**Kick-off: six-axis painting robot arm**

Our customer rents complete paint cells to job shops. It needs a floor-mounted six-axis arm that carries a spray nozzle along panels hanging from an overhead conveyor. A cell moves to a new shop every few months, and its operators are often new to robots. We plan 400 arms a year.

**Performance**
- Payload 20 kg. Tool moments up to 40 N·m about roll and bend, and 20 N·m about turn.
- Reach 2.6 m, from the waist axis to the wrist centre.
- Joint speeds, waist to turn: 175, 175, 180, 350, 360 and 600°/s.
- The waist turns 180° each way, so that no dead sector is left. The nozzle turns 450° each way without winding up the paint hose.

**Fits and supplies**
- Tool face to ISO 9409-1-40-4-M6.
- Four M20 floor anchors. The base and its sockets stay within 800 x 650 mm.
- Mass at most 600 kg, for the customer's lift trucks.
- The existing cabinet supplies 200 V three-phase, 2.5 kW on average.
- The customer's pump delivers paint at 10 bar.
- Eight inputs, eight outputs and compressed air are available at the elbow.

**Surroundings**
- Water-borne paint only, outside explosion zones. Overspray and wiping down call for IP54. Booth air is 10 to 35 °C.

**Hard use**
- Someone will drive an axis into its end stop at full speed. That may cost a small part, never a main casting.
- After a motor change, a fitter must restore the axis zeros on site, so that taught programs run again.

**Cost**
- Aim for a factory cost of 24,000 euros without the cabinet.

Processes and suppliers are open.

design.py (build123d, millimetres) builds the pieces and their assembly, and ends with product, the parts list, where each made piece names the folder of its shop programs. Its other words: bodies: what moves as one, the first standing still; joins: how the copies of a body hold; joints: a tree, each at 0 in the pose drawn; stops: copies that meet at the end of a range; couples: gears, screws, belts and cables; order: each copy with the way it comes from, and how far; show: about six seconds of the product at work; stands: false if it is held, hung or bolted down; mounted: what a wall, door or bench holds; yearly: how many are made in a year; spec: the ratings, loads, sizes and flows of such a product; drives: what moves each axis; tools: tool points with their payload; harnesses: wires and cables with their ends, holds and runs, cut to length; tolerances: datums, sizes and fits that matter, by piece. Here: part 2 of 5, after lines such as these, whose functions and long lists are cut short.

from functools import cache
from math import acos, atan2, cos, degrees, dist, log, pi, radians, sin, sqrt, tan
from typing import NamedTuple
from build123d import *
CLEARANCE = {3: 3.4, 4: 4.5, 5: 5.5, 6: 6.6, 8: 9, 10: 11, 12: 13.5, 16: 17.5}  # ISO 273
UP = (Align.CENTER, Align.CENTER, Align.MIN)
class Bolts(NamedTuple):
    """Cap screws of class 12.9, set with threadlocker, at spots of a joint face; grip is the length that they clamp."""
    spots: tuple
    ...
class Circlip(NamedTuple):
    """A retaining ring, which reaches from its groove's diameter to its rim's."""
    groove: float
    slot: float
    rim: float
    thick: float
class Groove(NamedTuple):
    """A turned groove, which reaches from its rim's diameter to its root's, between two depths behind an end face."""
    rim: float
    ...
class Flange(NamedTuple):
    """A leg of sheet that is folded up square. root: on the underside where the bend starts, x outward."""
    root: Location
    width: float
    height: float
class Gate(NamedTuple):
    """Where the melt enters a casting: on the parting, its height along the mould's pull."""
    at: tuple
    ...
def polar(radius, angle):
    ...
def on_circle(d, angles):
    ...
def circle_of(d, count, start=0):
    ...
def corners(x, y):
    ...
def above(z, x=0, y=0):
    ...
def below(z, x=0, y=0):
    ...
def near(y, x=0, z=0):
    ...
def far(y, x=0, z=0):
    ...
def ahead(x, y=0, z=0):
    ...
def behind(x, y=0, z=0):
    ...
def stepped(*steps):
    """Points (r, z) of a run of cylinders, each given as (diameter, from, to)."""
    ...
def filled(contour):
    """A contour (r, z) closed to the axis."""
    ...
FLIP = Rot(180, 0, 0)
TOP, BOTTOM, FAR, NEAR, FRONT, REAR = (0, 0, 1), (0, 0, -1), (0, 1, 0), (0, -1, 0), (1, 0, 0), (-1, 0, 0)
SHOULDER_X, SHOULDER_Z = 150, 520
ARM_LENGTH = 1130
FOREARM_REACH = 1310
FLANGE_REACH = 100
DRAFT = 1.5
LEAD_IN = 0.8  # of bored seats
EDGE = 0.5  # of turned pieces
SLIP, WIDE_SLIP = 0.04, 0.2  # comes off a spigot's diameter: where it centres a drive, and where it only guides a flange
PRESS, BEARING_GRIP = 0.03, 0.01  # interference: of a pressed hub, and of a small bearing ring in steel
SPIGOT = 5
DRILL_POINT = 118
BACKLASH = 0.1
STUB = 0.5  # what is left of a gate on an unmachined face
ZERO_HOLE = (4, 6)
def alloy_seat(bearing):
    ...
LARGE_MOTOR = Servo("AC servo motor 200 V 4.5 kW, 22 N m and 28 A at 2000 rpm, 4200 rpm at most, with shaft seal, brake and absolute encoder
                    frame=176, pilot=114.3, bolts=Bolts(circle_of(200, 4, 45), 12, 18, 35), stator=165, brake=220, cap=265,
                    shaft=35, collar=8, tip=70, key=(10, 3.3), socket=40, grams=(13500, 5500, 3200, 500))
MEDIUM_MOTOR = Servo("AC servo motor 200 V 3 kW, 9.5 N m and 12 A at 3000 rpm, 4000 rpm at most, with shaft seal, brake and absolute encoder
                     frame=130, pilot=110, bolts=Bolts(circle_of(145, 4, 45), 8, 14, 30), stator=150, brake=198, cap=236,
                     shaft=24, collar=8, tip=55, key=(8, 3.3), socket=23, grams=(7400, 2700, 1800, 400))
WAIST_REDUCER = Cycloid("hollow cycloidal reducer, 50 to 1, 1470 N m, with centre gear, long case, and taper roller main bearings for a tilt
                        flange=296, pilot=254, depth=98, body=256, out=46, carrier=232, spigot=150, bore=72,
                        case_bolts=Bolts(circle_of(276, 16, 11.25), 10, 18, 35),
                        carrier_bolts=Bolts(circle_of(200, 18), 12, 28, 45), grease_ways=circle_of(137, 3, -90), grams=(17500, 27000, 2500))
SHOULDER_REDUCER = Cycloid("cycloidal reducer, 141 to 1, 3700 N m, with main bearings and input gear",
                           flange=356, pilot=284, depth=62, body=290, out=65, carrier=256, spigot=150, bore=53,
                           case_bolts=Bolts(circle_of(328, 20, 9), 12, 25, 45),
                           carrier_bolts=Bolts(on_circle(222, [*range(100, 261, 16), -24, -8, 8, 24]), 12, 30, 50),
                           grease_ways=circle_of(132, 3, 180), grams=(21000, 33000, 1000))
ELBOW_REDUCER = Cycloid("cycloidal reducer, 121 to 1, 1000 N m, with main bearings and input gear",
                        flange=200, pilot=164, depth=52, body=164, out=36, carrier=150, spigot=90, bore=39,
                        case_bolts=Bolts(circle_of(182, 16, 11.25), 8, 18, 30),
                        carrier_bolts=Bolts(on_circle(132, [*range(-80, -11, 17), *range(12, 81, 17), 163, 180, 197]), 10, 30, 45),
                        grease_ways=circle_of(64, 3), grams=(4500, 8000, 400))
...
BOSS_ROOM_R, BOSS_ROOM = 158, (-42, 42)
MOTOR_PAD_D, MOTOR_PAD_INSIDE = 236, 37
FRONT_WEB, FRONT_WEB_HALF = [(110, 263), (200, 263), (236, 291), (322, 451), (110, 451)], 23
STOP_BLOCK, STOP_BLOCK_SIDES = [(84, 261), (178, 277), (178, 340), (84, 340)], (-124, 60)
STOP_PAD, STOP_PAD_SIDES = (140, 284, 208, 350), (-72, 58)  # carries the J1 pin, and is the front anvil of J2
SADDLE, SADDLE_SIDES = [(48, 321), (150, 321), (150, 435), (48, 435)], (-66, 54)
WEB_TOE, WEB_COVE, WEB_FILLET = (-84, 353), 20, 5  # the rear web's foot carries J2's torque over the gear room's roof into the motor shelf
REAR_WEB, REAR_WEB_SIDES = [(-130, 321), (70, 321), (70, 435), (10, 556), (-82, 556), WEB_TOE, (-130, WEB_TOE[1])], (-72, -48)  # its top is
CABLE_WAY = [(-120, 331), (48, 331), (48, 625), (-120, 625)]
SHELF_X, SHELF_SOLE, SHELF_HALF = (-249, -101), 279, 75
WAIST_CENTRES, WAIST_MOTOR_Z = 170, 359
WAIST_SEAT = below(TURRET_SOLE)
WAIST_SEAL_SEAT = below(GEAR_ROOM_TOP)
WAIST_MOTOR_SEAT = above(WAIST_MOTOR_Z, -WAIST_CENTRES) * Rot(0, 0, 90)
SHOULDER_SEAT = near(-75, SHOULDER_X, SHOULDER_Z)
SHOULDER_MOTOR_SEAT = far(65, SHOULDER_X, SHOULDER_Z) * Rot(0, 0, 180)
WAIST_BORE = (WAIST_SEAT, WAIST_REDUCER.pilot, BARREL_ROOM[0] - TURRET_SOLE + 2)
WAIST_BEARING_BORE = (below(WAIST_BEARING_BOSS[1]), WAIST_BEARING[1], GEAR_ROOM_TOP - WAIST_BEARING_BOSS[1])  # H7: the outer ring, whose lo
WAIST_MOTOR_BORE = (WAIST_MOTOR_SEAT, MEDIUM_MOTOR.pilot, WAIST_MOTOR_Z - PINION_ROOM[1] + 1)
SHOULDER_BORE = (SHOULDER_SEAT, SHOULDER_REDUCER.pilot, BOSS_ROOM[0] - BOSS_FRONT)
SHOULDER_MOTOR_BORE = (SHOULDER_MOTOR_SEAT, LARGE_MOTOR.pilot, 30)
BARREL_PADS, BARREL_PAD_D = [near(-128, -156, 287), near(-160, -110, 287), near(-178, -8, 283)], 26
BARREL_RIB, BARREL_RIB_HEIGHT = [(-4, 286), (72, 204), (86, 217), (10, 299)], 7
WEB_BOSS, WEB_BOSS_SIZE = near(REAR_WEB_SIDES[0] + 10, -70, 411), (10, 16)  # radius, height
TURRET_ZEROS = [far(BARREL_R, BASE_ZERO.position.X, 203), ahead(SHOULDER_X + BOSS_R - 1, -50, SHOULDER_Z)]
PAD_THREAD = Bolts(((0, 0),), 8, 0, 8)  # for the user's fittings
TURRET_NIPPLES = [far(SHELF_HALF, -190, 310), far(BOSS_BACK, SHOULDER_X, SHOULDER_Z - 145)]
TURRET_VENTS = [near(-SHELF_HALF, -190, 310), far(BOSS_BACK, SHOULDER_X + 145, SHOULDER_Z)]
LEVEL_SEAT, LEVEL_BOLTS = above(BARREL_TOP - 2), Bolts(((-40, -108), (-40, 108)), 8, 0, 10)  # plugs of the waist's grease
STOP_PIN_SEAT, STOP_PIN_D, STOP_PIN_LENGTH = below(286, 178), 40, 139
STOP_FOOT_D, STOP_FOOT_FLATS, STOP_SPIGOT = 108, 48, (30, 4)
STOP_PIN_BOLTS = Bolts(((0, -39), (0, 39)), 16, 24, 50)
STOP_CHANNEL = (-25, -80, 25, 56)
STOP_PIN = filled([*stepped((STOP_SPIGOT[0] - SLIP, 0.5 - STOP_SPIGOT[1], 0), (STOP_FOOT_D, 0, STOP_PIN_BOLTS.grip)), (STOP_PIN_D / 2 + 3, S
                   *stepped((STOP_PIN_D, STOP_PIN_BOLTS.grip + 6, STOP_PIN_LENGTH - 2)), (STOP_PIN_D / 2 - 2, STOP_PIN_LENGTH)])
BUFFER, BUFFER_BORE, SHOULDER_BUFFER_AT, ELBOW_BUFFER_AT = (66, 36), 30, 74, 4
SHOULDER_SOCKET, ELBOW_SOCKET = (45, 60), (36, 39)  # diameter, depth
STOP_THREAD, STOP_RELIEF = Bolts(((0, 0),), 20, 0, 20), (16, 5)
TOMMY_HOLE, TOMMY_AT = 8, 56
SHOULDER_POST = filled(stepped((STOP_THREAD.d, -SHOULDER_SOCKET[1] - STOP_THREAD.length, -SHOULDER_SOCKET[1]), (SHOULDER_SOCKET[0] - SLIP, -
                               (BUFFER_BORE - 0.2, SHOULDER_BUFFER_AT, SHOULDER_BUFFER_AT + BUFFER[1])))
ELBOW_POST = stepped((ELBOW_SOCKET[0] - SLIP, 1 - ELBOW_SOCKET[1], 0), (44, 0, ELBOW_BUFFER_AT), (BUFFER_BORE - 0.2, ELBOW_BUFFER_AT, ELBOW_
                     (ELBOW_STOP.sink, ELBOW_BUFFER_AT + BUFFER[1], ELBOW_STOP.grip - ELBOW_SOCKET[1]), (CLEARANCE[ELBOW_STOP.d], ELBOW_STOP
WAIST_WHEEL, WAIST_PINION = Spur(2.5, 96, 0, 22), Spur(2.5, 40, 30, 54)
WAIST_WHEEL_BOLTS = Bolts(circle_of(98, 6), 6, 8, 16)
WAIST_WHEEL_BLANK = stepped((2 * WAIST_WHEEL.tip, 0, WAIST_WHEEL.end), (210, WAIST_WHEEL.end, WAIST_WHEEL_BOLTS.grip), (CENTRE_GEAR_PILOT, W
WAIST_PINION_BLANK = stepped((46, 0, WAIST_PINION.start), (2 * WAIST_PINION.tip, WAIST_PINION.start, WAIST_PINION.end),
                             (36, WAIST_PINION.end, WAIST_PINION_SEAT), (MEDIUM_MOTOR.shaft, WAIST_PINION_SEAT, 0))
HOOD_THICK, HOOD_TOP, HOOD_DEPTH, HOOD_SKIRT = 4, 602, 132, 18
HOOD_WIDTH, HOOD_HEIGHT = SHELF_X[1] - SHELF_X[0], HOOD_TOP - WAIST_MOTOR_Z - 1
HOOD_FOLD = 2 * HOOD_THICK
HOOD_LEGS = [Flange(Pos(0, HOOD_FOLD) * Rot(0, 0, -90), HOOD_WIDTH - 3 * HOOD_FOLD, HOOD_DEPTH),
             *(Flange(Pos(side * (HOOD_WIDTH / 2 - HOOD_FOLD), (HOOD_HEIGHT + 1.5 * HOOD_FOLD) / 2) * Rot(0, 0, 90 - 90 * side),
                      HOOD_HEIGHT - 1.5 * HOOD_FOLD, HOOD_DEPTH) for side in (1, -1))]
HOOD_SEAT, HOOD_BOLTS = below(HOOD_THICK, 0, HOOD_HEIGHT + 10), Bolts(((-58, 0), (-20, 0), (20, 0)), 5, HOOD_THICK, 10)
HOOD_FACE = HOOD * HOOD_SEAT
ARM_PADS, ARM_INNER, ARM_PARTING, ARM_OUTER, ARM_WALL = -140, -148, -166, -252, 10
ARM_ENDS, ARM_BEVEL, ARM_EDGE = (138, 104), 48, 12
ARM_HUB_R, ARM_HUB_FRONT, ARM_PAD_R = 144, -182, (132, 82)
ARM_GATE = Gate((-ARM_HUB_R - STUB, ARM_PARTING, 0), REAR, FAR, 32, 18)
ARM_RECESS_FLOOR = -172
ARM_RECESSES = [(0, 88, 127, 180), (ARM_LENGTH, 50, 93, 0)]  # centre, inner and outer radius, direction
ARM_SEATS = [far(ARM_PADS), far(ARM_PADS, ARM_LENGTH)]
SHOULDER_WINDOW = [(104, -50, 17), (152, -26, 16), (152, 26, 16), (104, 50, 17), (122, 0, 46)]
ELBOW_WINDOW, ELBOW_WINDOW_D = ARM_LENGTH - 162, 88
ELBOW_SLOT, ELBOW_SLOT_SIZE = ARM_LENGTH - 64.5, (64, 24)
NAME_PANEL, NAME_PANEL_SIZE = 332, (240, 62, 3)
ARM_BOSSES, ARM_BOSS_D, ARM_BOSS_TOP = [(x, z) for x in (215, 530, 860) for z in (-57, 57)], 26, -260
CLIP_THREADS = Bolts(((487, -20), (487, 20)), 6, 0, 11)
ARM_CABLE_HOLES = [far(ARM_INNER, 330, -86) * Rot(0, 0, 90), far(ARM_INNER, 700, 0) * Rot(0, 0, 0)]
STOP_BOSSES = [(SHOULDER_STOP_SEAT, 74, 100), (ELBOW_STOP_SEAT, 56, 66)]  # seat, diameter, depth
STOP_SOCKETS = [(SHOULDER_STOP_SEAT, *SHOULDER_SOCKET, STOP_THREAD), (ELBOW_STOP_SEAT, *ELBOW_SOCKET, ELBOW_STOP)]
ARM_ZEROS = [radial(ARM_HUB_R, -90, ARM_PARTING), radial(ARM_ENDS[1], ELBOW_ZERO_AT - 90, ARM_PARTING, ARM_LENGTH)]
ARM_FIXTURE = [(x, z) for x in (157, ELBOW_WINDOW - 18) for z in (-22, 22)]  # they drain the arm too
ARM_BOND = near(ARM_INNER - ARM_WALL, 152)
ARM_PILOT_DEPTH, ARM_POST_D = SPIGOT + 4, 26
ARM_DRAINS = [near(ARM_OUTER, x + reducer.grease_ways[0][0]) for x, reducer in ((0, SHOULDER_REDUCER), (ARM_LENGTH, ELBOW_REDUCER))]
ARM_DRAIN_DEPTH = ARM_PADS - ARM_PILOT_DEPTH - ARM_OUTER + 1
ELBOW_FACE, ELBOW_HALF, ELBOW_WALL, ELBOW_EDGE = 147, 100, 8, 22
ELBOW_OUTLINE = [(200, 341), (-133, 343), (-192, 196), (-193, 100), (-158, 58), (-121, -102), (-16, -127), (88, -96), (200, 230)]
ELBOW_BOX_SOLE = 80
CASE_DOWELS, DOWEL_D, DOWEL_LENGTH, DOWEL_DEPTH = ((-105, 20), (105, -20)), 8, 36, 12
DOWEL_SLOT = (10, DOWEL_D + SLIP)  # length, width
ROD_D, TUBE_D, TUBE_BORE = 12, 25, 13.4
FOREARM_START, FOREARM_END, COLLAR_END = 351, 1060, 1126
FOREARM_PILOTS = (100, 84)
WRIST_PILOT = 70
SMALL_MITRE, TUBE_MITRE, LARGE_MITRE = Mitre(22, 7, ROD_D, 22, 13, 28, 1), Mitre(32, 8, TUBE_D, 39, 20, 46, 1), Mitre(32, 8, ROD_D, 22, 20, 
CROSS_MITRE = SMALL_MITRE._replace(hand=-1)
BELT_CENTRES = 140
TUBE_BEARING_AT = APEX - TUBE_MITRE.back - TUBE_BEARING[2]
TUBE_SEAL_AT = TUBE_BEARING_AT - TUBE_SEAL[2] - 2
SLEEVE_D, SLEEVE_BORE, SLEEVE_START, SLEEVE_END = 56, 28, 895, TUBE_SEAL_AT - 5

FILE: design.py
COLLAR = [*stepped((FOREARM_PILOTS[1] - SLIP, FOREARM_END - SPIGOT, FOREARM_END)), (65, FOREARM_END), (81, FOREARM_END + 22), (81, COLLAR_END),
          *stepped((WRIST_PILOT - SLIP, COLLAR_END, COLLAR_END + SPIGOT), (alloy_seat(TUBE_BEARING), COLLAR_END + SPIGOT, TUBE_BEARING_AT),
                   (TUBE_SEAL[1], TUBE_BEARING_AT, TUBE_SEAL_AT), (SLEEVE_BORE, TUBE_SEAL_AT, SLEEVE_END), (SLEEVE_D, SLEEVE_END, FOREARM_END - SPIGOT))]

# ============================================= Wrist =============================================

WRIST_BACK, WRIST_R, CHEEK, FORK = COLLAR_END - FOREARM_REACH, 98, 68, 52
WRIST_SIDE = [(0, 0, WRIST_R), (-230, 0, 73)]
WRIST_NECK = [(80, WRIST_BACK), (80, -162), (77, -158), (100, -118), (125, -50), (125, 110)]
FORK_ROOM = [(130, -130), (130, 130), (-156, 130), (-156, 84), (-108, 36), (-106, 0), (-108, -36), (-156, -84), (-156, -130)]
MITRE_BORE, MITRE_BORE_DEPTH = 56, 71
BEND_FACE = 48
BEND_SEAT = BEND_FACE + BEND_UNIT.out
BEND_FLANGE = BEND_SEAT - BEND_UNIT.case_bolts.grip
HEAD_BEARING_AT, HEAD_BEARING_SHOULDER = CHEEK - HEAD_BEARING[2], 108
WRIST_PORTS = [Pos(-166, 0, 0) * Rot(tilt, 0, 0) * Pos(0, 0, 78) for tilt in (0, 180)]
PORT_SINK, WRIST_PORT_DEPTH = 14, 56
NECK_SEAT, NECK_SINK, NECK_THREAD = near(-50, -147, 62), (8, 14), Bolts(((0, 0),), 4, 0, 8)  # for the user's fittings
WRIST_FIXTURE, WRIST_FIXTURE_HOLE, WRIST_FIXTURE_SINK = ((-119, 35), (-119, -35)), 7, (15, 5)  # hold the casting on the machine

HEAD_R, HEAD_HALF, HEAD_BORE, HEAD_THROAT, THROAT_START = 46, 50, 66, 42, 20
TOOL_FLANGE_THICK = 12
TURN_FACE = FLANGE_REACH - TOOL_FLANGE_THICK
TURN_SEAT = TURN_FACE - TURN_UNIT.out
TURN_INPUT = TURN_SEAT - TURN_UNIT.tail
HEAD_NOSE = [(36, 0), (44, 40), (47.5, 52), (47.5, TURN_SEAT)]
HEAD_BEARING_SEAT = (alloy_seat(HEAD_BEARING), HEAD_BEARING[2])
TRUNNION_BOLTS = Bolts(circle_of(79, 6, 30), 4, 17, 25)
HEAD_PORTS, HEAD_PORT_DEPTH = [above(HEAD_R - 1), below(1 - HEAD_R)], 14  # oil for the last mitre pair
WRIST_ZERO, HEAD_ZEROS = above(WRIST_R - 1, 0, (FORK + CHEEK) / 2), [above(HEAD_R, 0, 36), above(HEAD_NOSE[-1][0], 55)]

# Along the cross shafts, counted from the mitres' apex
SHORT_SPAN, LONG_SPAN = (36, 71), (46, 92)  # over both bearings
# A screw in each end of a cross shaft draws the keyed gear or pulley and an inner ring against the shaft's collar. The collar is ground to suit its housing,
# for a light preload of the two bearings, and a lip seal runs on it. The shim behind the gear is picked, 0.1 to 1 thick, to set the backlash, and is drawn at 0.5
SHIM, MESH_SHIM = (12, 17, 1), (12, 18, 0.5)
SPACER_LENGTH = SHORT_SPAN[0] - CROSS_MITRE.back - MESH_SHIM[2]
GEAR_SPACER = stepped((16, 0, SPACER_LENGTH), (ROD_D + 0.1, SPACER_LENGTH, 0))
CROSS_LEAD, CROSS_SEAL_SUNK = (0.75, 2), 1  # the collar's lead-in, and how far the seal lies from the outer bearing
CROSS_KEY, CROSS_KEY_SUNK, CROSS_KEY_AT, CROSS_KEYWAY = (4, 4, 10), 2.5, 7, (4, 1.8)  # DIN 6885
END_GAP, END_WASHER = 1, (4.3, 16, 2)  # the shaft ends so far inside its hub
END_BOLT = Bolts(((0, 0),), 4, END_GAP + END_WASHER[2], 12)
BELT_PITCH, BELT_WIDTH, BELT_LAND, BELT_BACK, PULLEY_TEETH = 5, 9, 0.57, 1.17, 32  # HTD 5M
PULLEY_R = PULLEY_TEETH * BELT_PITCH / (2 * pi) - BELT_LAND
GROOVE_R, GROOVE_DEPTH, GROOVE_FLARE, GROOVE_TIP, BELT_TOOTH_R = 1.56, 2.16, 14, 0.48, 1.49
PULLEY_HUB, PULLEY_FACE, PULLEY_RIM = 8, 11, 1.5
PULLEY_LENGTH = PULLEY_HUB + PULLEY_FACE + 2 * PULLEY_RIM
BELT_PLANE = SHIM[2] + PULLEY_HUB + PULLEY_RIM + PULLEY_FACE / 2
# A bearing on an eccentric post tightens each belt from its back; with the post off, the belt slips over its plain pulley.
IDLER_BEARING, IDLER_AT, IDLER_THROW, IDLER_FOOT = (17, 35, 10), 25.8, 2, 21
# A circlip, DIN 471 17, keeps the bearing against the post's shoulder
IDLER_CLIP, IDLER_NOSE = Circlip(groove=16.2, slot=1.1, rim=21, thick=1), 2.5
IDLER_JOURNAL = (IDLER_BEARING[0] + BEARING_GRIP, IDLER_BEARING[2] + IDLER_NOSE)  # diameter, length
IDLER_GROOVE = Groove(IDLER_JOURNAL[0], IDLER_CLIP.groove, IDLER_NOSE - IDLER_CLIP.slot, IDLER_NOSE)
IDLER_HOOK = (behind(-IDLER_FOOT / 2, 0, 6), 4, 5)  # the hole for a pin spanner
LONG_IDLER_BOLT, SHORT_IDLER_BOLT = Bolts(((IDLER_THROW, 0),), 5, 37, 45), Bolts(((IDLER_THROW, 0),), 5, 17, 25)
IDLER_POSTS = [(far(CHEEK, -BELT_CENTRES / 2, -IDLER_AT), LONG_SPAN, LONG_IDLER_BOLT), (near(-CHEEK, -BELT_CENTRES / 2, -IDLER_AT), SHORT_SPAN, SHORT_IDLER_BOLT)]
SHORT_CARTRIDGE_D, LONG_CARTRIDGE_D = 40, 52
SHORT_CARTRIDGE_BORE, LONG_CARTRIDGE_BORE = (near(-CHEEK, -BELT_CENTRES), SHORT_CARTRIDGE_D, CHEEK - 10), (far(CHEEK, -BELT_CENTRES), LONG_CARTRIDGE_D, CHEEK)
SHORT_CARTRIDGE_BOLTS, LONG_CARTRIDGE_BOLTS = Bolts(circle_of(50, 4, 45), 4, SHORT_SPAN[1] - CHEEK, 10), Bolts(circle_of(62, 4, 45), 4, 5, 12)


def bearing_pair(span):
    """The bore of a housing for two small bearings and the seal between them, from its outer end inward."""
    seat, (inner, outer), shoulder = alloy_seat(SMALL_BEARING), cross_collar(span), cross_seal_back(span) - CROSS_SEAL[2]
    return stepped((seat, span[1], outer), (CROSS_SEAL[1], outer, shoulder), (CROSS_SEAL[1] - 3, shoulder, inner), (seat, inner, span[0]))


def cross_collar(span):
    return span[0] + SMALL_BEARING[2], span[1] - SMALL_BEARING[2]


def cross_seal_back(span):
    return cross_collar(span)[1] - CROSS_SEAL_SUNK


def cross_shaft_ends(gear, span):
    return gear.front + END_GAP, span[1] + SHIM[2] + PULLEY_LENGTH - END_GAP


def cross_shaft_faces(gear, span):
    start, end = cross_shaft_ends(gear, span)
    return below(start), above(end)


def cross_key_seats(gear, span):
    start, end = cross_shaft_ends(gear, span)
    return [ahead(ROD_D / 2 - CROSS_KEY_SUNK, 0, z) for z in (start + CROSS_KEY_AT, end - CROSS_KEY_AT)]


def cross_shaft_contour(gear, span):
    (start, end), collar = cross_shaft_ends(gear, span), cross_collar(span)
    return [*stepped((ROD_D, start, collar[0])), *led_in(CROSS_SEAL[0], CROSS_LEAD, *collar), *stepped((ROD_D, collar[1], end))]


def idler_height(span):
    return span[1] + BELT_PLANE - IDLER_BEARING[2] / 2 - CHEEK


def idler_post_profile(span):
    shoulder = idler_height(span)
    return filled(stepped((IDLER_FOOT, 0, shoulder), (IDLER_JOURNAL[0], shoulder, shoulder + IDLER_JOURNAL[1])))


SHORT_CARTRIDGE = stepped((SHORT_CARTRIDGE_D - SLIP, SHORT_SPAN[0], CHEEK), (59, CHEEK, SHORT_SPAN[1])) + bearing_pair(SHORT_SPAN)
LONG_CARTRIDGE = stepped((LONG_CARTRIDGE_D - SLIP, LONG_SPAN[0], CHEEK), (70, CHEEK, CHEEK + LONG_CARTRIDGE_BOLTS.grip),
                         (38, CHEEK + LONG_CARTRIDGE_BOLTS.grip, LONG_SPAN[1])) + bearing_pair(LONG_SPAN)
TRUNNION = stepped((38, SHORT_SPAN[0], HEAD_HALF - SPIGOT), (HEAD_BORE - SLIP, HEAD_HALF - SPIGOT, HEAD_HALF),
                   (HEAD_BEARING[0], HEAD_HALF, CHEEK), (96, CHEEK, SHORT_SPAN[1])) + bearing_pair(SHORT_SPAN)
BEND_PULLEY_SPIGOT = 8
BEND_PULLEY = [(0, -BEND_PULLEY_SPIGOT), *stepped((BEND_UNIT.bore - SLIP, -BEND_PULLEY_SPIGOT, 0), (2 * PULLEY_R, 0, BEND_UNIT.input_bolts.grip)), (0, BEND_UNIT.input_bolts.grip)]
TURN_HUB_BACK = TURN_INPUT - TURN_UNIT.input_bolts.grip
TURN_HUB = [(0, SMALL_MITRE.front), *stepped((ROD_D, SMALL_MITRE.front, SMALL_MITRE.back), (16, SMALL_MITRE.back, TURN_HUB_BACK), (TURN_UNIT.hub, TURN_HUB_BACK, TURN_INPUT),
                                       (TURN_UNIT.bore - SLIP, TURN_INPUT, TURN_INPUT + 8)), (0, TURN_INPUT + 8)]

# Wrist covers, standing on their rims
LID_RIM = [(0, 0, 94), (-112, 55, 12), (-BELT_CENTRES, 0, 43), (-112, -55, 12)]
LID_RIM_THICK, LID_WALL = 8, 4
LID_FOOT = (78, 41)  # radii round J5 and round the cross shaft
NEAR_LID, FAR_LID = (68, 36, 37), (64, 36, 58)  # the same at the crown, and the height
LID_GATE = Gate((LID_RIM[0][2] + STUB, 0, 0), FRONT, TOP, 16, 5)
LID_DISC = (64, 43, 8)
LID_PLUG_SEAT, LID_PLUG, LID_PLUG_BOSS = above(NEAR_LID[2] + LID_DISC[2], -6, 52), Bolts(((0, 0),), 6, 0, 6), 14
LID_PAD_SEAT, LID_PAD, LID_DIMPLES = above(NEAR_LID[2] - 1, -108), (22, 66, 4), ((0, -21), (0, 21))
LID_BOLTS = Bolts((*on_circle(172, range(-100, 101, 50)), (-112, 59), (-112, -59)), 4, LID_RIM_THICK - 1, 16)

# ISO 9409-1-40-4-M6; the flange's own screws lie sunk outside its spigot
TOOL_FLANGE_D, TOOL_SPIGOT, TOOL_RECESS, TOOL_PIN = 92, 50, 25, (20, 0)
TOOL_ZERO = far(TOOL_FLANGE_D / 2, 0, 2)
TOOL_PIN_D, TOOL_PIN_LENGTH = 6, 12
# The nozzle holder is centred by its spigot, and clocked by the dowel in a slot that points at the axis
TOOL_SLOT_SEAT, TOOL_SLOT, TOOL_SLOT_DEPTH = FLIP * Pos(TOOL_PIN) * Rot(0, 0, 90), (8, TOOL_PIN_D + SLIP), TOOL_PIN_LENGTH / 2 + 1
TOOL_BOLTS = Bolts(circle_of(40, 4, 45), 6, 32, 40)
TOOL_FLANGE = [(0, 2), *stepped((TURN_UNIT.shaft + 3, 2, 0), (TURN_UNIT.output, 0, -2), (TOOL_FLANGE_D, -2, 6), (TOOL_SPIGOT - SLIP / 2, 6, TOOL_FLANGE_THICK),
                                (TOOL_RECESS, TOOL_FLANGE_THICK, 6)), (0, 6)]
ADAPTER_D, ADAPTER_LENGTH, RING_THICK = 55, 45, 10
ADAPTER = [(0, -SPIGOT), *stepped((TOOL_RECESS - SLIP, -SPIGOT, 0), (ADAPTER_D, 0, ADAPTER_LENGTH)), (0, ADAPTER_LENGTH)]
SWIVEL_THREAD, NOZZLE_THREAD = Bolts(((0, 0),), 20, RING_THICK, 30), Bolts(((0, 0),), 14, 0, 8)
NOZZLE_RING = [(26, 0), (26, 5), (22, RING_THICK), *stepped((SWIVEL_THREAD.d + 0.4, RING_THICK, 0))]
# The user's pump, valve and hose bring the paint to a swivel behind the nozzle. A stay keeps its body from turning with J6,
# so that the inlet always points along J5 to the far side, and passes over the fork's cheek
SWIVEL_D, SWIVEL_SPINDLE, SWIVEL_COLLAR, SWIVEL_BODY, SWIVEL_LENGTH = 38, 20, 30, (2, 22), 27
PAINT_BORE, PAINT_PORT_AT, PAINT_WASHER = 6, sum(SWIVEL_BODY) / 2, (10.2, 14, 1)  # DIN 7603
PAINT_INLET, PAINT_PORT, PAINT_STEM = ahead(21, 0, PAINT_PORT_AT), Bolts(((0, 0),), 10, PAINT_WASHER[2], 8), (10, 52)
NOZZLE_SEAL = 22
NOZZLE = [(2, -NOZZLE_THREAD.length), *stepped((NOZZLE_THREAD.d, -NOZZLE_THREAD.length, 0), (36, 0, 15)), (14, 21), (4, 23), (0.7, 23), (0.7, 17), (2, 15)]
STAY_THICK, STAY_WIDTH, STAY_FOOT, STAY_FORK = 1.5, 32, (33, 46.5), 10
STAY_AT = TURN_SEAT + TURN_UNIT.case_bolts.grip
STAY_REACH = FLANGE_REACH + ADAPTER_LENGTH + RING_THICK + PAINT_PORT_AT - STAY_AT
STAY_LEG = Flange(Pos(STAY_FOOT[1], 0), STAY_WIDTH, STAY_REACH + STAY_FORK)
STAY_BOLTS = TURN_UNIT.case_bolts._replace(spots=TURN_UNIT.case_bolts.spots[::11], grip=TURN_UNIT.case_bolts.grip + STAY_THICK)  # two of the J6 unit's twelve
TURN_UNIT_BOLTS = TURN_UNIT.case_bolts._replace(spots=TURN_UNIT.case_bolts.spots[1:11])

# ==================================== Cable clamps ====================================

CLAMP_SIZE, CLAMP_AXIS = (62, 30, 52), 28
CLAMP_BOLTS = Bolts(((-24, 0), (24, 0)), 6, 45, 55)
CLINCH_HOLE = 8.7
WAIST_BUNDLE, ARM_BUNDLE = 38, 28
GROMMET_HOLE, GROMMET_WALL = 44, 10
GLAND_THREAD, GLAND_HEIGHT, GLAND_BUNDLE = Bolts(((0, 0),), 32, 0, 11), 26, 17
BRACKET_THICK, BRACKET_WIDTH, BRACKET_FOOT = 4, 66, 40
BRACKET_BOLTS = Bolts(((-CLAMP_AXIS - 29, -14), (-CLAMP_AXIS - 29, 14)), 6, BRACKET_THICK, 14)
SHORT_BRACKET, LONG_BRACKET, CROSS_CLAMP = 27, 116, 49  # heights of the clamps
WAIST_BRACKET = CROSS_CLAMP + 20  # its clamp stands upright
TURRET_BRACKETS = [far(BOSS_BACK, SHOULDER_X, SHOULDER_Z) * Rot(0, 0, 230) * Pos(208, 0),
                   far(BOSS_BACK, SHOULDER_X, SHOULDER_Z) * Rot(0, 0, -72) * Pos(150, 0) * Rot(0, 0, -90)]


def bracket_leg(height):
    return Flange(Pos(-CLAMP_AXIS - 2 * BRACKET_THICK, 0), BRACKET_WIDTH, height + CLAMP_SIZE[1] / 2)


def clamp_on_bracket(height, turn=0):
    """A bracket's origin lies under the bundle that it holds."""
    return ahead(-CLAMP_AXIS, 0, height) * Rot(0, 0, turn)


# ====================================== Sketches and features ======================================


def outline(points, radius=0):
    """A polygon with rounded corners."""
    area = sum(a[0] * b[1] - a[1] * b[0] for a, b in zip(points, [*points[1:], points[0]]))
    with BuildSketch() as sketch:
        Polygon(*(points if area > 0 else points[::-1]), align=None)
        if radius:
            fillet(sketch.vertices(), radius)
    return sketch.sketch


def rectangle(x0, y0, x1, y1, radius=0):
    return outline([(x0, y0), (x1, y0), (x1, y1), (x0, y1)], radius)


def panel(width, height, radius=0):
    return outline(corners(width / 2, height / 2), radius)


def disc(radius, x=0, y=0):
    with BuildSketch() as sketch:
        with Locations((x, y)):
            Circle(radius)
    return sketch.sketch


def wrapped(circles):
    """The outline of a band pulled round circles (x, y, r), which are listed anticlockwise."""
    pairs = list(zip(circles, [*circles[1:], circles[0]]))
    normals = [degrees(atan2(b[1] - a[1], b[0] - a[0]) - acos((a[2] - b[2]) / dist(a[:2], b[:2]))) for a, b in pairs]

    def touch(circle, angle):
        return Vector(circle[:2]) + Vector(polar(circle[2], angle))

    with BuildSketch() as sketch:
        with BuildLine():
            for k, (a, b) in enumerate(pairs):
                before, after = normals[k - 1], normals[k]
                ThreePointArc(touch(a, before), touch(a, before + (after - before) % 360 / 2), touch(a, after))
                Line(touch(a, after), touch(b, after))
        make_face()
    return sketch.sketch


def inset(shape, amount):
    with BuildSketch() as sketch:
        add(shape)
        offset(amount=-amount)
    return sketch.sketch


def drafted(shape, height, edge=0):
    """A sketch raised to a height with foundry draft, and its top edge rounded."""
    with BuildPart() as body:
        extrude(shape, height, dir=(0, 0, 1))
        draft(body.faces().sort_by(Axis.Z)[1:-1], Plane.XY, DRAFT)
        if edge:
            fillet(body.faces().sort_by(Axis.Z)[-1].edges(), edge)
    return body.part


def slab(shape, sides, edge=0):
    """A side view (x, z) drawn out with draft from the parting y = 0 to both sides."""
    with BuildPart() as body:
        if sides[0]:
            add(near(0) * drafted(shape, -sides[0], edge))
        if sides[1]:
            add((near(0) * drafted(shape, sides[1], edge)).mirror(Plane.XZ))
    return body.part


def spun(profile):
    """A profile (r, z) revolved about z."""
    with BuildPart() as body:
        revolve(Plane.XZ * outline(profile), Axis.Z)
    return body.part


def broken(profile):
    """A turned profile, anticlockwise, with its square outside corners chamfered."""
    points = []
    for before, corner, after in zip([profile[-1], *profile], profile, [*profile[1:], profile[0]]):
        a, b = Vector(corner) - Vector(before), Vector(after) - Vector(corner)
        if corner[0] > 0 and a.normalized().cross(b.normalized()).Z > 0.99:
            size = min(EDGE, 0.3 * a.length, 0.3 * b.length)
            points += [tuple(Vector(corner) + way.normalized() * size)[:2] for way in (-a, b)]
        else:
            points.append(corner)
    return points


def turned(profile):
    return spun(broken(profile))


def ring(bore, outside, width):
    return spun(stepped((outside, 0, width), (bore, width, 0)))


def rod(d, start, end):
    return spun(filled(stepped((d, start, end))))


def cut(shape, face=Pos(), spots=((0, 0),)):
    add([face * Pos(spot) * shape for spot in spots], mode=Mode.SUBTRACT)


def bore(face, d, depth):
    """A bored seat with its lead-in."""
    cut(spun(filled([(d / 2, -depth), (d / 2, -LEAD_IN), (d / 2 + LEAD_IN, 0)])), face)


def drill_shape(d, depth):
    return [(0, -depth - d / 2 / tan(radians(DRILL_POINT / 2))), (d / 2, -depth)]


def drilled(face, d, depth, spots=((0, 0),)):
    cut(spun([*drill_shape(d, depth), (d / 2, 0), (0, 0)]), face, spots)


def tapped(face, bolts, depth=None):
    """Tapped holes under a face, with the tap drill's hole beyond the thread."""
    cut(spun([*drill_shape(bolts.core, depth or bolts.drilled), (bolts.core / 2, -bolts.thread), *stepped((bolts.d, -bolts.thread, 0)), (0, 0)]), face, bolts.spots)


def cleared(face, bolts, sink=0):
    """Clearance holes over a joint face, counterbored so far over the heads' seat."""
    steps = [(CLEARANCE[bolts.d], -SPIGOT, bolts.grip)] + [(bolts.sink, bolts.grip, bolts.grip + sink)] * bool(sink)
    cut(spun(filled(stepped(*[(d, max(start, 0), end) for d, start, end in steps]))), face, bolts.spots)


def pierced(face, d, thick, spots=((0, 0),)):
    cut(rod(d, 0, thick), face, spots)


def zero_holes(*places):
    for place in places:
        drilled(place, *ZERO_HOLE)


def slotted(face, size, depth):
    with BuildSketch() as mouth:
        SlotOverall(*size, rotation=90)
    extrude(face * mouth.sketch, -depth, mode=Mode.SUBTRACT)


def dowel_holes(hole, slot):
    drilled(hole, DOWEL_D, DOWEL_DEPTH)
    slotted(slot, DOWEL_SLOT, DOWEL_DEPTH)


def grooved(face, groove):
    cut(ring(*sorted((groove.rim, groove.root)), groove.width), face * above(-groove.end))


def clip_ring(clip, width):
    return ring(*sorted((clip.groove, clip.rim)), width)


def led_in(d, lead, start, end):
    """The contour of a shaft with a lead-in at each end."""
    return [(d / 2 - lead[0], start), *stepped((d, start + lead[1], end - lead[1])), (d / 2 - lead[0], end)]


def cross_hole(z, d=PIN_D, across=50):
    cut(rod(d, -across / 2, across / 2), ahead(0, 0, z))


def gate_stub(gate):
    extrude(gate.place * rectangle(-4, -gate.width / 2, 0, gate.width / 2), gate.height)


def fold(leg, thick):
    """A square bend, with an inside radius of one thickness, and its leg."""
    with BuildSketch(Plane.XZ) as section:
        with Locations((0, 2 * thick)):
            Circle(2 * thick)
            Circle(thick, mode=Mode.SUBTRACT)
            Rectangle(2 * thick, 2 * thick, align=(Align.MIN, Align.MAX), mode=Mode.INTERSECT)
        add(rectangle(thick, 2 * thick, 2 * thick, leg.height))
    extrude(leg.root * section.sketch, leg.width / 2, both=True)


def half_gap(module, teeth, radius, backlash=BACKLASH, shift=0):
    """Half the angle of the gap between two involute teeth of 20 degrees, at a radius."""
    pressure = radians(20)
    there = acos(min(module * teeth / 2 * cos(pressure) / radius, 1))
    return degrees((pi / 2 - 2 * shift * tan(pressure) + backlash / module) / teeth - (tan(pressure) - pressure) + (tan(there) - there))


def spur_teeth(gear, turn=0):
    """Cuts the gaps, one of them on +x or at a turn from it."""
    module, count = gear.module, gear.teeth
    root = gear.tip - 2.25 * module
    flank = [polar(r, half_gap(module, count, r, shift=gear.shift)) for r in (root + 0.35 * module, root + 1.25 * module, gear.tip + 0.1 * module)]
    with BuildSketch() as gap:
        with BuildLine():
            for side in (1, -1):
                ThreePointArc(*[(x, side * y) for x, y in flank])
            (x0, y0), (x1, y1) = flank[0], flank[-1]
            ThreePointArc((x0, y0), (root - 0.02 * module, 0), (x0, -y0))
            Line((x1, y1), (x1, -y1))
        make_face()
    with BuildSketch(Plane.XY.offset(gear.start)) as gaps:
        with PolarLocations(0, count, turn):
            add(gap.sketch)
    extrude(gaps.sketch, gear.end - gear.start, dir=(0, 0, 1), mode=Mode.SUBTRACT)


def keyway(d, key, start, end):
    """DIN 6885, on +x; key is its width and its depth in the hub."""
    extrude(Pos(0, 0, start) * rectangle(0, -key[0] / 2, d / 2 + key[1], key[0] / 2), end - start, mode=Mode.SUBTRACT)


def meshed(direction, wheel, pinion, turn=0):
    """The turn of a pinion that stands in a direction from its wheel, whose own teeth may be turned."""
    return direction + 180 + ((direction - turn) * wheel.teeth + 180) / pinion.teeth


# ============================================= Base =============================================
# Each casting has a body, which is its skin, and a room. Stock is what the foundry leaves to machine.


def rib(side_view):
    """An upright gusset on the plane y = 0, thinner toward its top."""
    (x0, z0), (x1, _) = side_view[:2]
    with BuildPart() as body:
        extrude(Plane.XZ * outline(side_view), RIB_WALL, both=True)
        add(Pos(0, 0, z0) * drafted(rectangle(x0, -RIB_WALL / 2, x1 + 5, RIB_WALL / 2), BASE_TOP - z0), mode=Mode.INTERSECT)
    return body.part


def tunnel_block():
    return above(BASE_SOLE) * drafted(rectangle(TUNNEL_END - 40, -TUNNEL_HALF, -134, TUNNEL_HALF), TUNNEL_TOP - BASE_SOLE - 0.5, 8)


@cache
def base_body(stock=0):
    with BuildPart() as feet:
        for plate, pad in zip(FOOT_PLATES, FOOT_PADS):
            add(above(BASE_SOLE) * drafted(rectangle(*plate, FOOT_CORNER), FOOT_HEIGHT - BASE_SOLE))
            add(above(BASE_SOLE) * drafted(rectangle(*pad, FOOT_CORNER), BASE_SOLE + stock).mirror(Plane.XY))
        add([Pos(0, y) * rib(FRONT_RIB) for y in FRONT_RIBS])
        add([Pos(x, 0) * Rot(0, 0, 90) * rib(REAR_RIB) for x in REAR_RIBS])
    with BuildPart() as body:
        extrude(Plane.XZ * outline([(x - stock * (x == TUNNEL_END), z) for x, z in TUNNEL]), TUNNEL_HALF + 1, both=True)
        add(tunnel_block(), mode=Mode.INTERSECT)
        add(DOG_SEAT * Pos(0, 0, -10) * drafted(panel(*DOG_PAD, 6), 10 + stock))
        add(spun(filled(DRUM + [(DRUM[-1][0] - 1, BASE_TOP + stock)] * bool(stock))))
        add([feet.part, feet.part.mirror(Plane.XZ)])
    return body.part

@cache
def base_room():
    with BuildPart() as room:
        add(spun(filled([*DRUM_ROOM, (DRUM_ROOM[-1][0], BASE_TOP + 10)])))
        extrude(rectangle(*LEDGE, FOOT_CORNER), TUNNEL_FLOOR, mode=Mode.SUBTRACT)
        extrude(Plane.XZ * outline(TUNNEL_ROOM), TUNNEL_ROOM_HALF, both=True)
        extrude(rectangle(BULKHEAD[0], -TUNNEL_HALF, BULKHEAD[1], TUNNEL_HALF), TUNNEL_TOP, mode=Mode.SUBTRACT)
    return room.part


def make_base():
    with BuildPart() as base:
        add(base_body())
        gate_stub(BASE_GATE)
        cut(base_room())
        bore(above(BASE_TOP), BASE_PILOT, SPIGOT + 2)
        tapped(above(BASE_TOP), BASE_BOLTS)
        pierced(Pos(), FLOOR_HOLE, FOOT_HEIGHT, FLOOR_HOLES)
        pierced(above(FOOT_HEIGHT - 2), FLOOR_SINK, 2, FLOOR_HOLES)
        pierced(Pos(), FIXTURE_HOLE, FOOT_HEIGHT, BASE_FIXTURE)
        tapped(DOG_SEAT, DOG_BOLTS)
        tapped(BOX_SEAT, BOX_BOLTS)
        for bond in BASE_BONDS:
            tapped(bond, BOND_BOLT)
        pierced(ENTRY_SEAT * FLIP, ENTRY_HOLE, BULKHEAD[1] - BULKHEAD[0])
        tapped(ENTRY_SEAT, ENTRY_BOLTS)
        zero_holes(BASE_ZERO)
    return base.part


def make_base_flange():
    with BuildPart() as flange:
        add(turned(BASE_FLANGE))
        cleared(Pos(), BASE_BOLTS, BASE_FLANGE_THICK)
        cleared(above(BASE_FLANGE_THICK) * FLIP, WAIST_REDUCER.carrier_bolts)
        pierced(DRAIN_SEAT, DRAIN_SINK, 10)
        tapped(DRAIN_SEAT, DRAIN_PLUG, DRAIN_DEPTH)
        drilled(DRAIN_WELL, DRAIN_PLUG.core, DRAIN_WELL_DEPTH)
    return flange.part


def make_guard_tube():
    with BuildPart() as tube:
        add(turned(GUARD_TUBE))
        for mouth in (below(0), above(GUARD_LENGTH)):
            grooved(mouth, BARB_GROOVE)
    return tube.part


def make_guard_liner():
    with BuildPart() as liner:
        add(turned(LINER))
        grooved(below(-LINER_DEPTH), LINER_NECK)
    return liner.part


def make_stop_dog():
    with BuildPart() as dog:
        with BuildSketch():
            add(outline(DOG, 4))
            with Locations(*DOG_BOLTS.spots):
                SlotOverall(2 * DOG_TRAVEL + DOG_GUIDE, DOG_SLOT, rotation=90, mode=Mode.SUBTRACT)
        extrude(amount=DOG_THICK)
    return dog.part


@cache
def connector_box_body(stock=0):
    with BuildSketch() as section:
        add(panel(BOX_WIDTH + 4, BOX_HEIGHT + 4, BOX_CORNER))
    with BuildPart() as body:
        add(drafted(section.sketch, BOX_DEPTH + stock))
        add(drafted(rectangle(BOX_EAVES[0], BOX_EAVES[1] - 3, BOX_EAVES[2], BOX_EAVES[3]), BOX_DEPTH + stock))
        if stock:
            add(FLIP * drafted(panel(2 * BOX_EAVES[2], BOX_HEIGHT + 6), stock))
    return body.part


def connector_box_room(stock=0):
    with BuildPart() as room:
        extrude(above(-stock) * outline(BOX_INSIDE, BOX_CORNER), BOX_DEPTH + 2 * stock)
        cut(rod(BOX_EAR_D, *BOX_EAR), Pos(), [*BOX_EARS, BOX_BOND_EAR])
    return room.part


def make_connector_box():
    with BuildPart() as box:
        add(connector_box_body())
        gate_stub(BOX_GATE)
        cut(connector_box_room())
        pierced(Pos(), CLEARANCE[BOX_BOLTS.d], BOX_DEPTH, BOX_EARS)
        pierced(BOX_BOND * FLIP, BOND_BOLT.d, BOX_EAR[1] - BOX_EAR[0])
        cleared(Pos(), BOX_BOLTS)
    return box.part


def make_box_gasket():
    with BuildPart() as gasket:
        with BuildSketch():
            add(panel(BOX_WIDTH, BOX_HEIGHT, BOX_CORNER))
            add(outline(BOX_INSIDE, BOX_CORNER), mode=Mode.SUBTRACT)
        extrude(amount=GASKET)
        cleared(Pos(), BOX_BOLTS)
    return gasket.part


PANEL_THREADS = [(POWER_INLET, POWER_BOLTS), *((inlet, ROUND_BOLTS) for inlet in SIGNAL_INLETS), (EARTH_STUD, EARTH_BOLT),
                 (AIR_INLET, AIR_THREAD), (BATTERY, BATTERY_BOLTS), (BOARD_SEAT * FLIP, BOARD_BOLTS)]


def make_connector_plate():
    with BuildPart() as plate:
        with BuildSketch() as face:
            add(rectangle(-BOX_WIDTH / 2, PANEL_ROOF.root.position.Y, BOX_WIDTH / 2, BOX_HEIGHT / 2))
            fillet(face.vertices().group_by(Axis.Y)[-1], BOX_CORNER)
            add([POWER_INLET * panel(*POWER_CUTOUT, 2), BATTERY * panel(BATTERY_CUTOUT + 1, BATTERY_CUTOUT + 1, 4),
                 *(inlet * disc(ROUND_CUTOUT / 2 + 0.2) for inlet in SIGNAL_INLETS)], mode=Mode.SUBTRACT)
        extrude(amount=PANEL_THICK)
        fold(PANEL_ROOF, PANEL_THICK)
        pierced(Pos(), CLEARANCE[BOX_BOLTS.d], PANEL_THICK, BOX_BOLTS.spots)
        for place, bolts in PANEL_THREADS:
            pierced(place, bolts.d, PANEL_THICK, bolts.spots)
    return plate.part


def make_encoder_board():
    with BuildPart() as board:
        extrude(panel(*BOARD_SIZE[:2]), BOARD_SIZE[2])
        pierced(Pos(), BOARD_HOLE, BOARD_SIZE[2], BOARD_BOLTS.spots)
    return board.part


# ============================================ Turret ============================================


@cache
def barrel():
    with BuildPart() as body:
        with Locations((BARREL_X, 0, TURRET_SOLE)):
            Cylinder(BARREL_R, BARREL_TOP - TURRET_SOLE + 1, align=UP)
        fillet(body.edges().sort_by(Axis.Z)[-1], BARREL_EDGE)
        add(slab(rectangle(-2 * BARREL_R, 0, 2 * BARREL_R, BARREL_TOP), (-BARREL_R - 1, BARREL_R + 1)), mode=Mode.INTERSECT)
    return body.part


@cache
def shoulder_boss():
    return slab(disc(BOSS_R, SHOULDER_X, SHOULDER_Z), (BOSS_FRONT, BOSS_BACK), 4)


@cache
def shelf_block():
    return slab(rectangle(SHELF_X[0], SHELF_SOLE, SHELF_X[1], WAIST_MOTOR_Z + 30, 12), (-SHELF_HALF, SHELF_HALF), 5)


@cache
def rear_web():
    """The rear web, blended into the near half of the barrel."""
    with BuildSketch() as side:
        add(outline(REAR_WEB))
        fillet(side.vertices().sort_by_distance(WEB_TOE)[1:], 12)
        fillet(side.vertices().sort_by_distance(WEB_TOE)[0], WEB_COVE)
    with BuildPart() as web:
        add(barrel())
        split(bisect_by=Plane.XZ)
        add(slab(side.sketch, (REAR_WEB_SIDES[0], 0), 8))
        fillet(web.edges(Select.NEW).filter_by_position(Axis.Y, -BARREL_R, -1), WEB_FILLET)
    return web.part


@cache
def cable_way():
    """The hollow behind the rear web, where the harness rises from the waist."""
    with BuildPart() as way:
        extrude(near(5) * outline(CABLE_WAY), 5 - REAR_WEB_SIDES[1])
        add([barrel(), shoulder_boss(), shelf_block()], mode=Mode.SUBTRACT)
        fillet(way.faces().sort_by(Axis.Y)[0].edges().sort_by_distance((SHELF_X[1], 0, BARREL_TOP))[:2], WEB_FILLET)
    return way.part


@cache
def turret_body(stock=0):
    with BuildPart() as body:
        add([barrel(), rear_web(), shoulder_boss()])
        add(slab(disc(MOTOR_PAD_D / 2, SHOULDER_X, SHOULDER_Z), (0, SHOULDER_MOTOR_SEAT.position.Y + stock)))
        add(slab(outline(FRONT_WEB, 12), (-FRONT_WEB_HALF, FRONT_WEB_HALF), 2))
        add(slab(outline(STOP_BLOCK, 10), STOP_BLOCK_SIDES, 5))
        add(slab(rectangle(*STOP_PAD, 6), STOP_PAD_SIDES, 3))
        add(slab(outline(SADDLE, 10), SADDLE_SIDES, 5))
        with BuildPart():  # the shelf of the J1 motor
            add(shelf_block())
            for side in (1, -1):
                split(bisect_by=Plane.XY.offset(WAIST_MOTOR_Z + 1.5 * stock).rotated((side * DRAFT * bool(stock), 0, 0)), keep=Keep.BOTTOM)
        for pad in BARREL_PADS:
            add(pad * Pos(0, 0, -46) * drafted(disc(BARREL_PAD_D / 2 + 1), 46, 2))
        with BuildPart():  # the slanting rib of the barrel
            add(near(-0.7 * BARREL_R) * drafted(outline(BARREL_RIB, 6), 0.4 * BARREL_R))
            add(Pos(BARREL_X, 0) * rod(2 * (BARREL_R + BARREL_RIB_HEIGHT), TURRET_SOLE, BARREL_TOP), mode=Mode.INTERSECT)
        add(WEB_BOSS * drafted(disc(WEB_BOSS_SIZE[0]), WEB_BOSS_SIZE[1], 2))
    return body.part


@cache
def turret_rooms():
    """The gear rooms of the waist and of the shoulder."""
    with BuildPart() as waist:
        add(Pos(BARREL_X, 0) * rod(2 * BARREL_ROOM_R, *BARREL_ROOM))
        fillet(waist.edges().filter_by(GeomType.CIRCLE), 10)
        add(rod(2 * GEAR_ROOM_R, BARREL_ROOM[0] + 20, GEAR_ROOM_TOP))
        add(Pos(-WAIST_CENTRES, 0) * rod(2 * PINION_ROOM_R, *PINION_ROOM))
        cut(rod(*WAIST_BEARING_BOSS, GEAR_ROOM_TOP))
    with BuildPart() as shoulder:
        add(rod(2 * BOSS_ROOM_R, *BOSS_ROOM))
        fillet(shoulder.edges().filter_by(GeomType.CIRCLE), 10)
        cut(rod(MOTOR_PAD_D, MOTOR_PAD_INSIDE, BOSS_BACK))
    return [waist.part, far(0, SHOULDER_X, SHOULDER_Z) * shoulder.part]


def make_turret():
    with BuildPart() as turret:
        add(turret_body())
        add([cable_way(), *turret_rooms()], mode=Mode.SUBTRACT)
        # J1
        bore(*WAIST_BORE)
        tapped(WAIST_SEAT, WAIST_REDUCER.case_bolts)
        bore(*WAIST_BEARING_BORE)
        bore(WAIST_SEAL_SEAT, *WAIST_SEAL[1:])
        cut(rod(CABLE_HOLE, GEAR_ROOM_TOP, GUARD_TOP))
        bore(*WAIST_MOTOR_BORE)
        tapped(WAIST_MOTOR_SEAT, MEDIUM_MOTOR.bolts)
        extrude(STOP_PIN_SEAT * rectangle(*STOP_CHANNEL, 10), STOP_PIN_BOLTS.grip + 2, mode=Mode.SUBTRACT)
        pierced(STOP_PIN_SEAT * FLIP, *STOP_SPIGOT)
        tapped(STOP_PIN_SEAT, STOP_PIN_BOLTS)
        # J2
        pierced(SHOULDER_SEAT, SHOULDER_REDUCER.flange + 2, 5)
        bore(*SHOULDER_BORE)
        tapped(SHOULDER_SEAT, SHOULDER_REDUCER.case_bolts)
        bore(*SHOULDER_MOTOR_BORE)
        tapped(SHOULDER_MOTOR_SEAT, LARGE_MOTOR.bolts)
        # Fittings
        tapped(HOOD_FACE, HOOD_BOLTS)
        tapped(LEVEL_SEAT, LEVEL_BOLTS, PORT_DEPTH)
        for place in TURRET_BRACKETS:
            tapped(place, BRACKET_BOLTS)
        for pad in BARREL_PADS:
            tapped(pad, PAD_THREAD)
        for port in TURRET_NIPPLES + TURRET_VENTS:
            tapped(port, PORT, PORT_DEPTH)
        zero_holes(*TURRET_ZEROS)
    return turret.part


def make_stop_pin():
    with BuildPart() as pin:
        add(turned(STOP_PIN))
        extrude(panel(STOP_FOOT_FLATS, 2 * STOP_FOOT_D), STOP_PIN_LENGTH, both=True, mode=Mode.INTERSECT)
        cleared(Pos(), STOP_PIN_BOLTS)
    return pin.part


def make_waist_wheel():
    with BuildPart() as wheel:
        add(turned(WAIST_WHEEL_BLANK))
        spur_teeth(WAIST_WHEEL)
        cleared(Pos(), WAIST_WHEEL_BOLTS)
    return wheel.part


def pinion(blank, gear, motor):
    with BuildPart() as body:
        add(turned(blank))
        spur_teeth(gear)
        keyway(motor.shaft, motor.key, 0, max(z for _, z in blank))
    return body.part


def make_waist_pinion():
    return pinion(WAIST_PINION_BLANK, WAIST_PINION, MEDIUM_MOTOR)


def make_motor_hood():
    with BuildPart() as hood:
        extrude(rectangle(HOOD_FOLD - HOOD_WIDTH / 2, HOOD_FOLD, HOOD_WIDTH / 2 - HOOD_FOLD, HOOD_HEIGHT + HOOD_SKIRT), HOOD_THICK)
        for leg in HOOD_LEGS:
            fold(leg, HOOD_THICK)
        cleared(HOOD_SEAT, HOOD_BOLTS)
    return hood.part


def bracket(height, clamp):
    leg = bracket_leg(height)
    with BuildPart() as body:
        with BuildSketch() as foot:
            add(rectangle(-CLAMP_AXIS - BRACKET_FOOT, -BRACKET_WIDTH / 2, leg.root.position.X, BRACKET_WIDTH / 2))
            chamfer(foot.vertices().group_by(Axis.X)[0], 14)
        extrude(amount=BRACKET_THICK)
        fold(leg, BRACKET_THICK)
        fillet(body.edges().filter_by(Axis.X).group_by(Axis.Z)[-1], 4)
        cleared(Pos(), BRACKET_BOLTS)
        pierced(clamp * FLIP, CLINCH_HOLE, BRACKET_THICK, CLAMP_BOLTS.spots)
    return body.part


def make_short_bracket():
    return bracket(SHORT_BRACKET, clamp_on_bracket(SHORT_BRACKET))


def make_long_bracket():
    return bracket(LONG_BRACKET, clamp_on_bracket(LONG_BRACKET))


def make_waist_bracket():
    return bracket(WAIST_BRACKET, clamp_on_bracket(CROSS_CLAMP, 90))


# =========================================== Lower arm ===========================================


def arm_shell(wall):
    """The tapering beam with its bevelled outer side, so far inside its skin."""
    shape = wrapped([(0, 0, ARM_ENDS[0] - wall), (ARM_LENGTH, 0, ARM_ENDS[1] - wall)])
    with BuildPart() as outer:
        add(drafted(shape, ARM_PARTING - ARM_OUTER - wall))
        chamfer(outer.faces().sort_by(Axis.Z)[-1].edges(), ARM_BEVEL - 0.6 * wall)
        fillet([e for e in outer.edges() if e.bounding_box().size.Z < 0.1 and e.center().Z > 1], 2 * ARM_EDGE - wall)
    with BuildPart() as beam:
        add(near(ARM_PARTING) * outer.part)
        add(far(ARM_PARTING) * drafted(shape, ARM_INNER - ARM_PARTING - wall, ARM_EDGE - 0.6 * wall))
    return beam.part


def screw_recess(x, inner, outer, direction):
    """Half a ring round a hub's dome, in which the carrier screws sit."""
    depth = ARM_RECESS_FLOOR - ARM_OUTER + 1
    lean = depth * tan(radians(DRAFT))
    with BuildPart() as recess:
        add(spun([(inner, 0), (outer, 0), (outer + lean, depth), (inner - 2 * lean, depth)]))
        split(bisect_by=Plane((0, 0, 0), z_dir=(depth, 0, lean)))
    return near(ARM_RECESS_FLOOR, x) * Rot(0, 0, direction) * recess.part


@cache
def lower_arm_body(stock=0):
    with BuildPart() as body:
        add(arm_shell(0))
        add(Pos(0, ARM_PARTING) * slab(disc(ARM_HUB_R), (ARM_HUB_FRONT - ARM_PARTING, ARM_INNER - ARM_PARTING + 4), 3))
        for x, radius in zip((0, ARM_LENGTH), ARM_PAD_R):
            add(far(ARM_PARTING, x) * drafted(disc(radius), ARM_PADS - ARM_PARTING + stock))
        add([screw_recess(*recess) for recess in ARM_RECESSES], mode=Mode.SUBTRACT)
        add([near(ARM_BOSS_TOP + 24, x, z) * drafted(disc(ARM_BOSS_D / 2), 24, 3) for x, z in ARM_BOSSES])
        add([seat * Pos(0, 0, -14) * drafted(disc(d / 2), 14 + stock) for seat, d, _ in STOP_BOSSES])
        length, width, depth = NAME_PANEL_SIZE
        cut(drafted(panel(length, width, width / 2 - 1), depth + 1, depth - 1), far(ARM_OUTER - 1, NAME_PANEL))
    return body.part


def arm_windows():
    """Openings of the outer side: they carry the core, and let a driver reach the inner screws."""
    length, width = ELBOW_SLOT_SIZE
    return [wrapped(SHOULDER_WINDOW), disc(ELBOW_WINDOW_D / 2, ELBOW_WINDOW), Pos(ELBOW_SLOT, 0) * panel(width, length, width / 2 - 1)]


@cache
def lower_arm_room():
    with BuildPart() as room:
        add(arm_shell(ARM_WALL))
        for x, inner, outer, direction in ARM_RECESSES:
            with BuildSketch(near(ARM_PADS, x) * Rot(0, 0, direction)):
                add(rectangle(-ARM_WALL - 2, -ARM_HUB_R, ARM_HUB_R, ARM_HUB_R))
                Circle(inner - ARM_WALL - 2, mode=Mode.SUBTRACT)
            extrude(amount=ARM_PADS - ARM_OUTER, mode=Mode.SUBTRACT)
            pierced(near(ARM_PADS, x), 2 * outer + 10, ARM_PADS - ARM_RECESS_FLOOR)
        for seat, d, depth in STOP_BOSSES:
            pierced(seat * FLIP, d, depth)
        for drain in ARM_DRAINS:
            pierced(drain * FLIP, ARM_POST_D, ARM_DRAIN_DEPTH)
        for window in arm_windows():
            extrude(near(ARM_OUTER + 2 * ARM_WALL) * window, 2 * ARM_WALL + 1, dir=(0, -1, 0))
    return room.part


def make_lower_arm():
    with BuildPart() as arm:
        add(lower_arm_body())
        gate_stub(ARM_GATE)
        cut(lower_arm_room())
        for seat, reducer in zip(ARM_SEATS, (SHOULDER_REDUCER, ELBOW_REDUCER)):
            bore(seat, reducer.spigot, ARM_PILOT_DEPTH)
            cleared(seat * FLIP, reducer.carrier_bolts, 4)
        for hole in ARM_CABLE_HOLES:
            bore(hole, GROMMET_HOLE, ARM_WALL + 1)
            tapped(hole, BRACKET_BOLTS)
        pierced(near(ARM_INNER), FIXTURE_HOLE, ARM_WALL + 1, ARM_FIXTURE)
        for seat, d, depth, bolt in STOP_SOCKETS:
            bore(seat, d, depth)
            tapped(seat * above(-depth), bolt)
        zero_holes(*ARM_ZEROS)
        tapped(near(ARM_BOSS_TOP), PAD_THREAD._replace(spots=ARM_BOSSES))
        tapped(near(ARM_OUTER), CLIP_THREADS)
        pierced(ARM_BOND * FLIP, BOND_BOLT.d, ARM_WALL)
        for drain in ARM_DRAINS:
            tapped(drain, DRAIN_PLUG, ARM_DRAIN_DEPTH)
    return arm.part


def make_shoulder_stop():
    with BuildPart() as post:
        add(turned(SHOULDER_POST))
        cut(ring(STOP_RELIEF[0], STOP_THREAD.d + 1, STOP_RELIEF[1]), below(-SHOULDER_SOCKET[1]))
        cross_hole(TOMMY_AT, TOMMY_HOLE)
    return post.part


def make_elbow_stop():
    return turned(ELBOW_POST)


def make_stop_buffer():
    return ring(BUFFER_BORE, *BUFFER)

# ============================================ Elbow ============================================


def elbow_shell(wall):
    """The elbow so far inside its skin: full width round the wrist motors, half width round J3."""
    shape = outline(ELBOW_OUTLINE, ELBOW_EDGE + 6)
    shape = inset(shape, wall) if wall else shape
    step = -GROMMET_WALL if wall else 0
    with BuildPart() as body:
        add(slab(shape, (wall - ELBOW_HALF, ELBOW_HALF - wall), ELBOW_EDGE - wall))
        sole = ELBOW_BOX_SOLE + wall
        extrude(ahead(-250) * outline([(step, -200), (150, -200), (150, sole + 4), (step, sole)]), 500, mode=Mode.SUBTRACT)
    return body.part
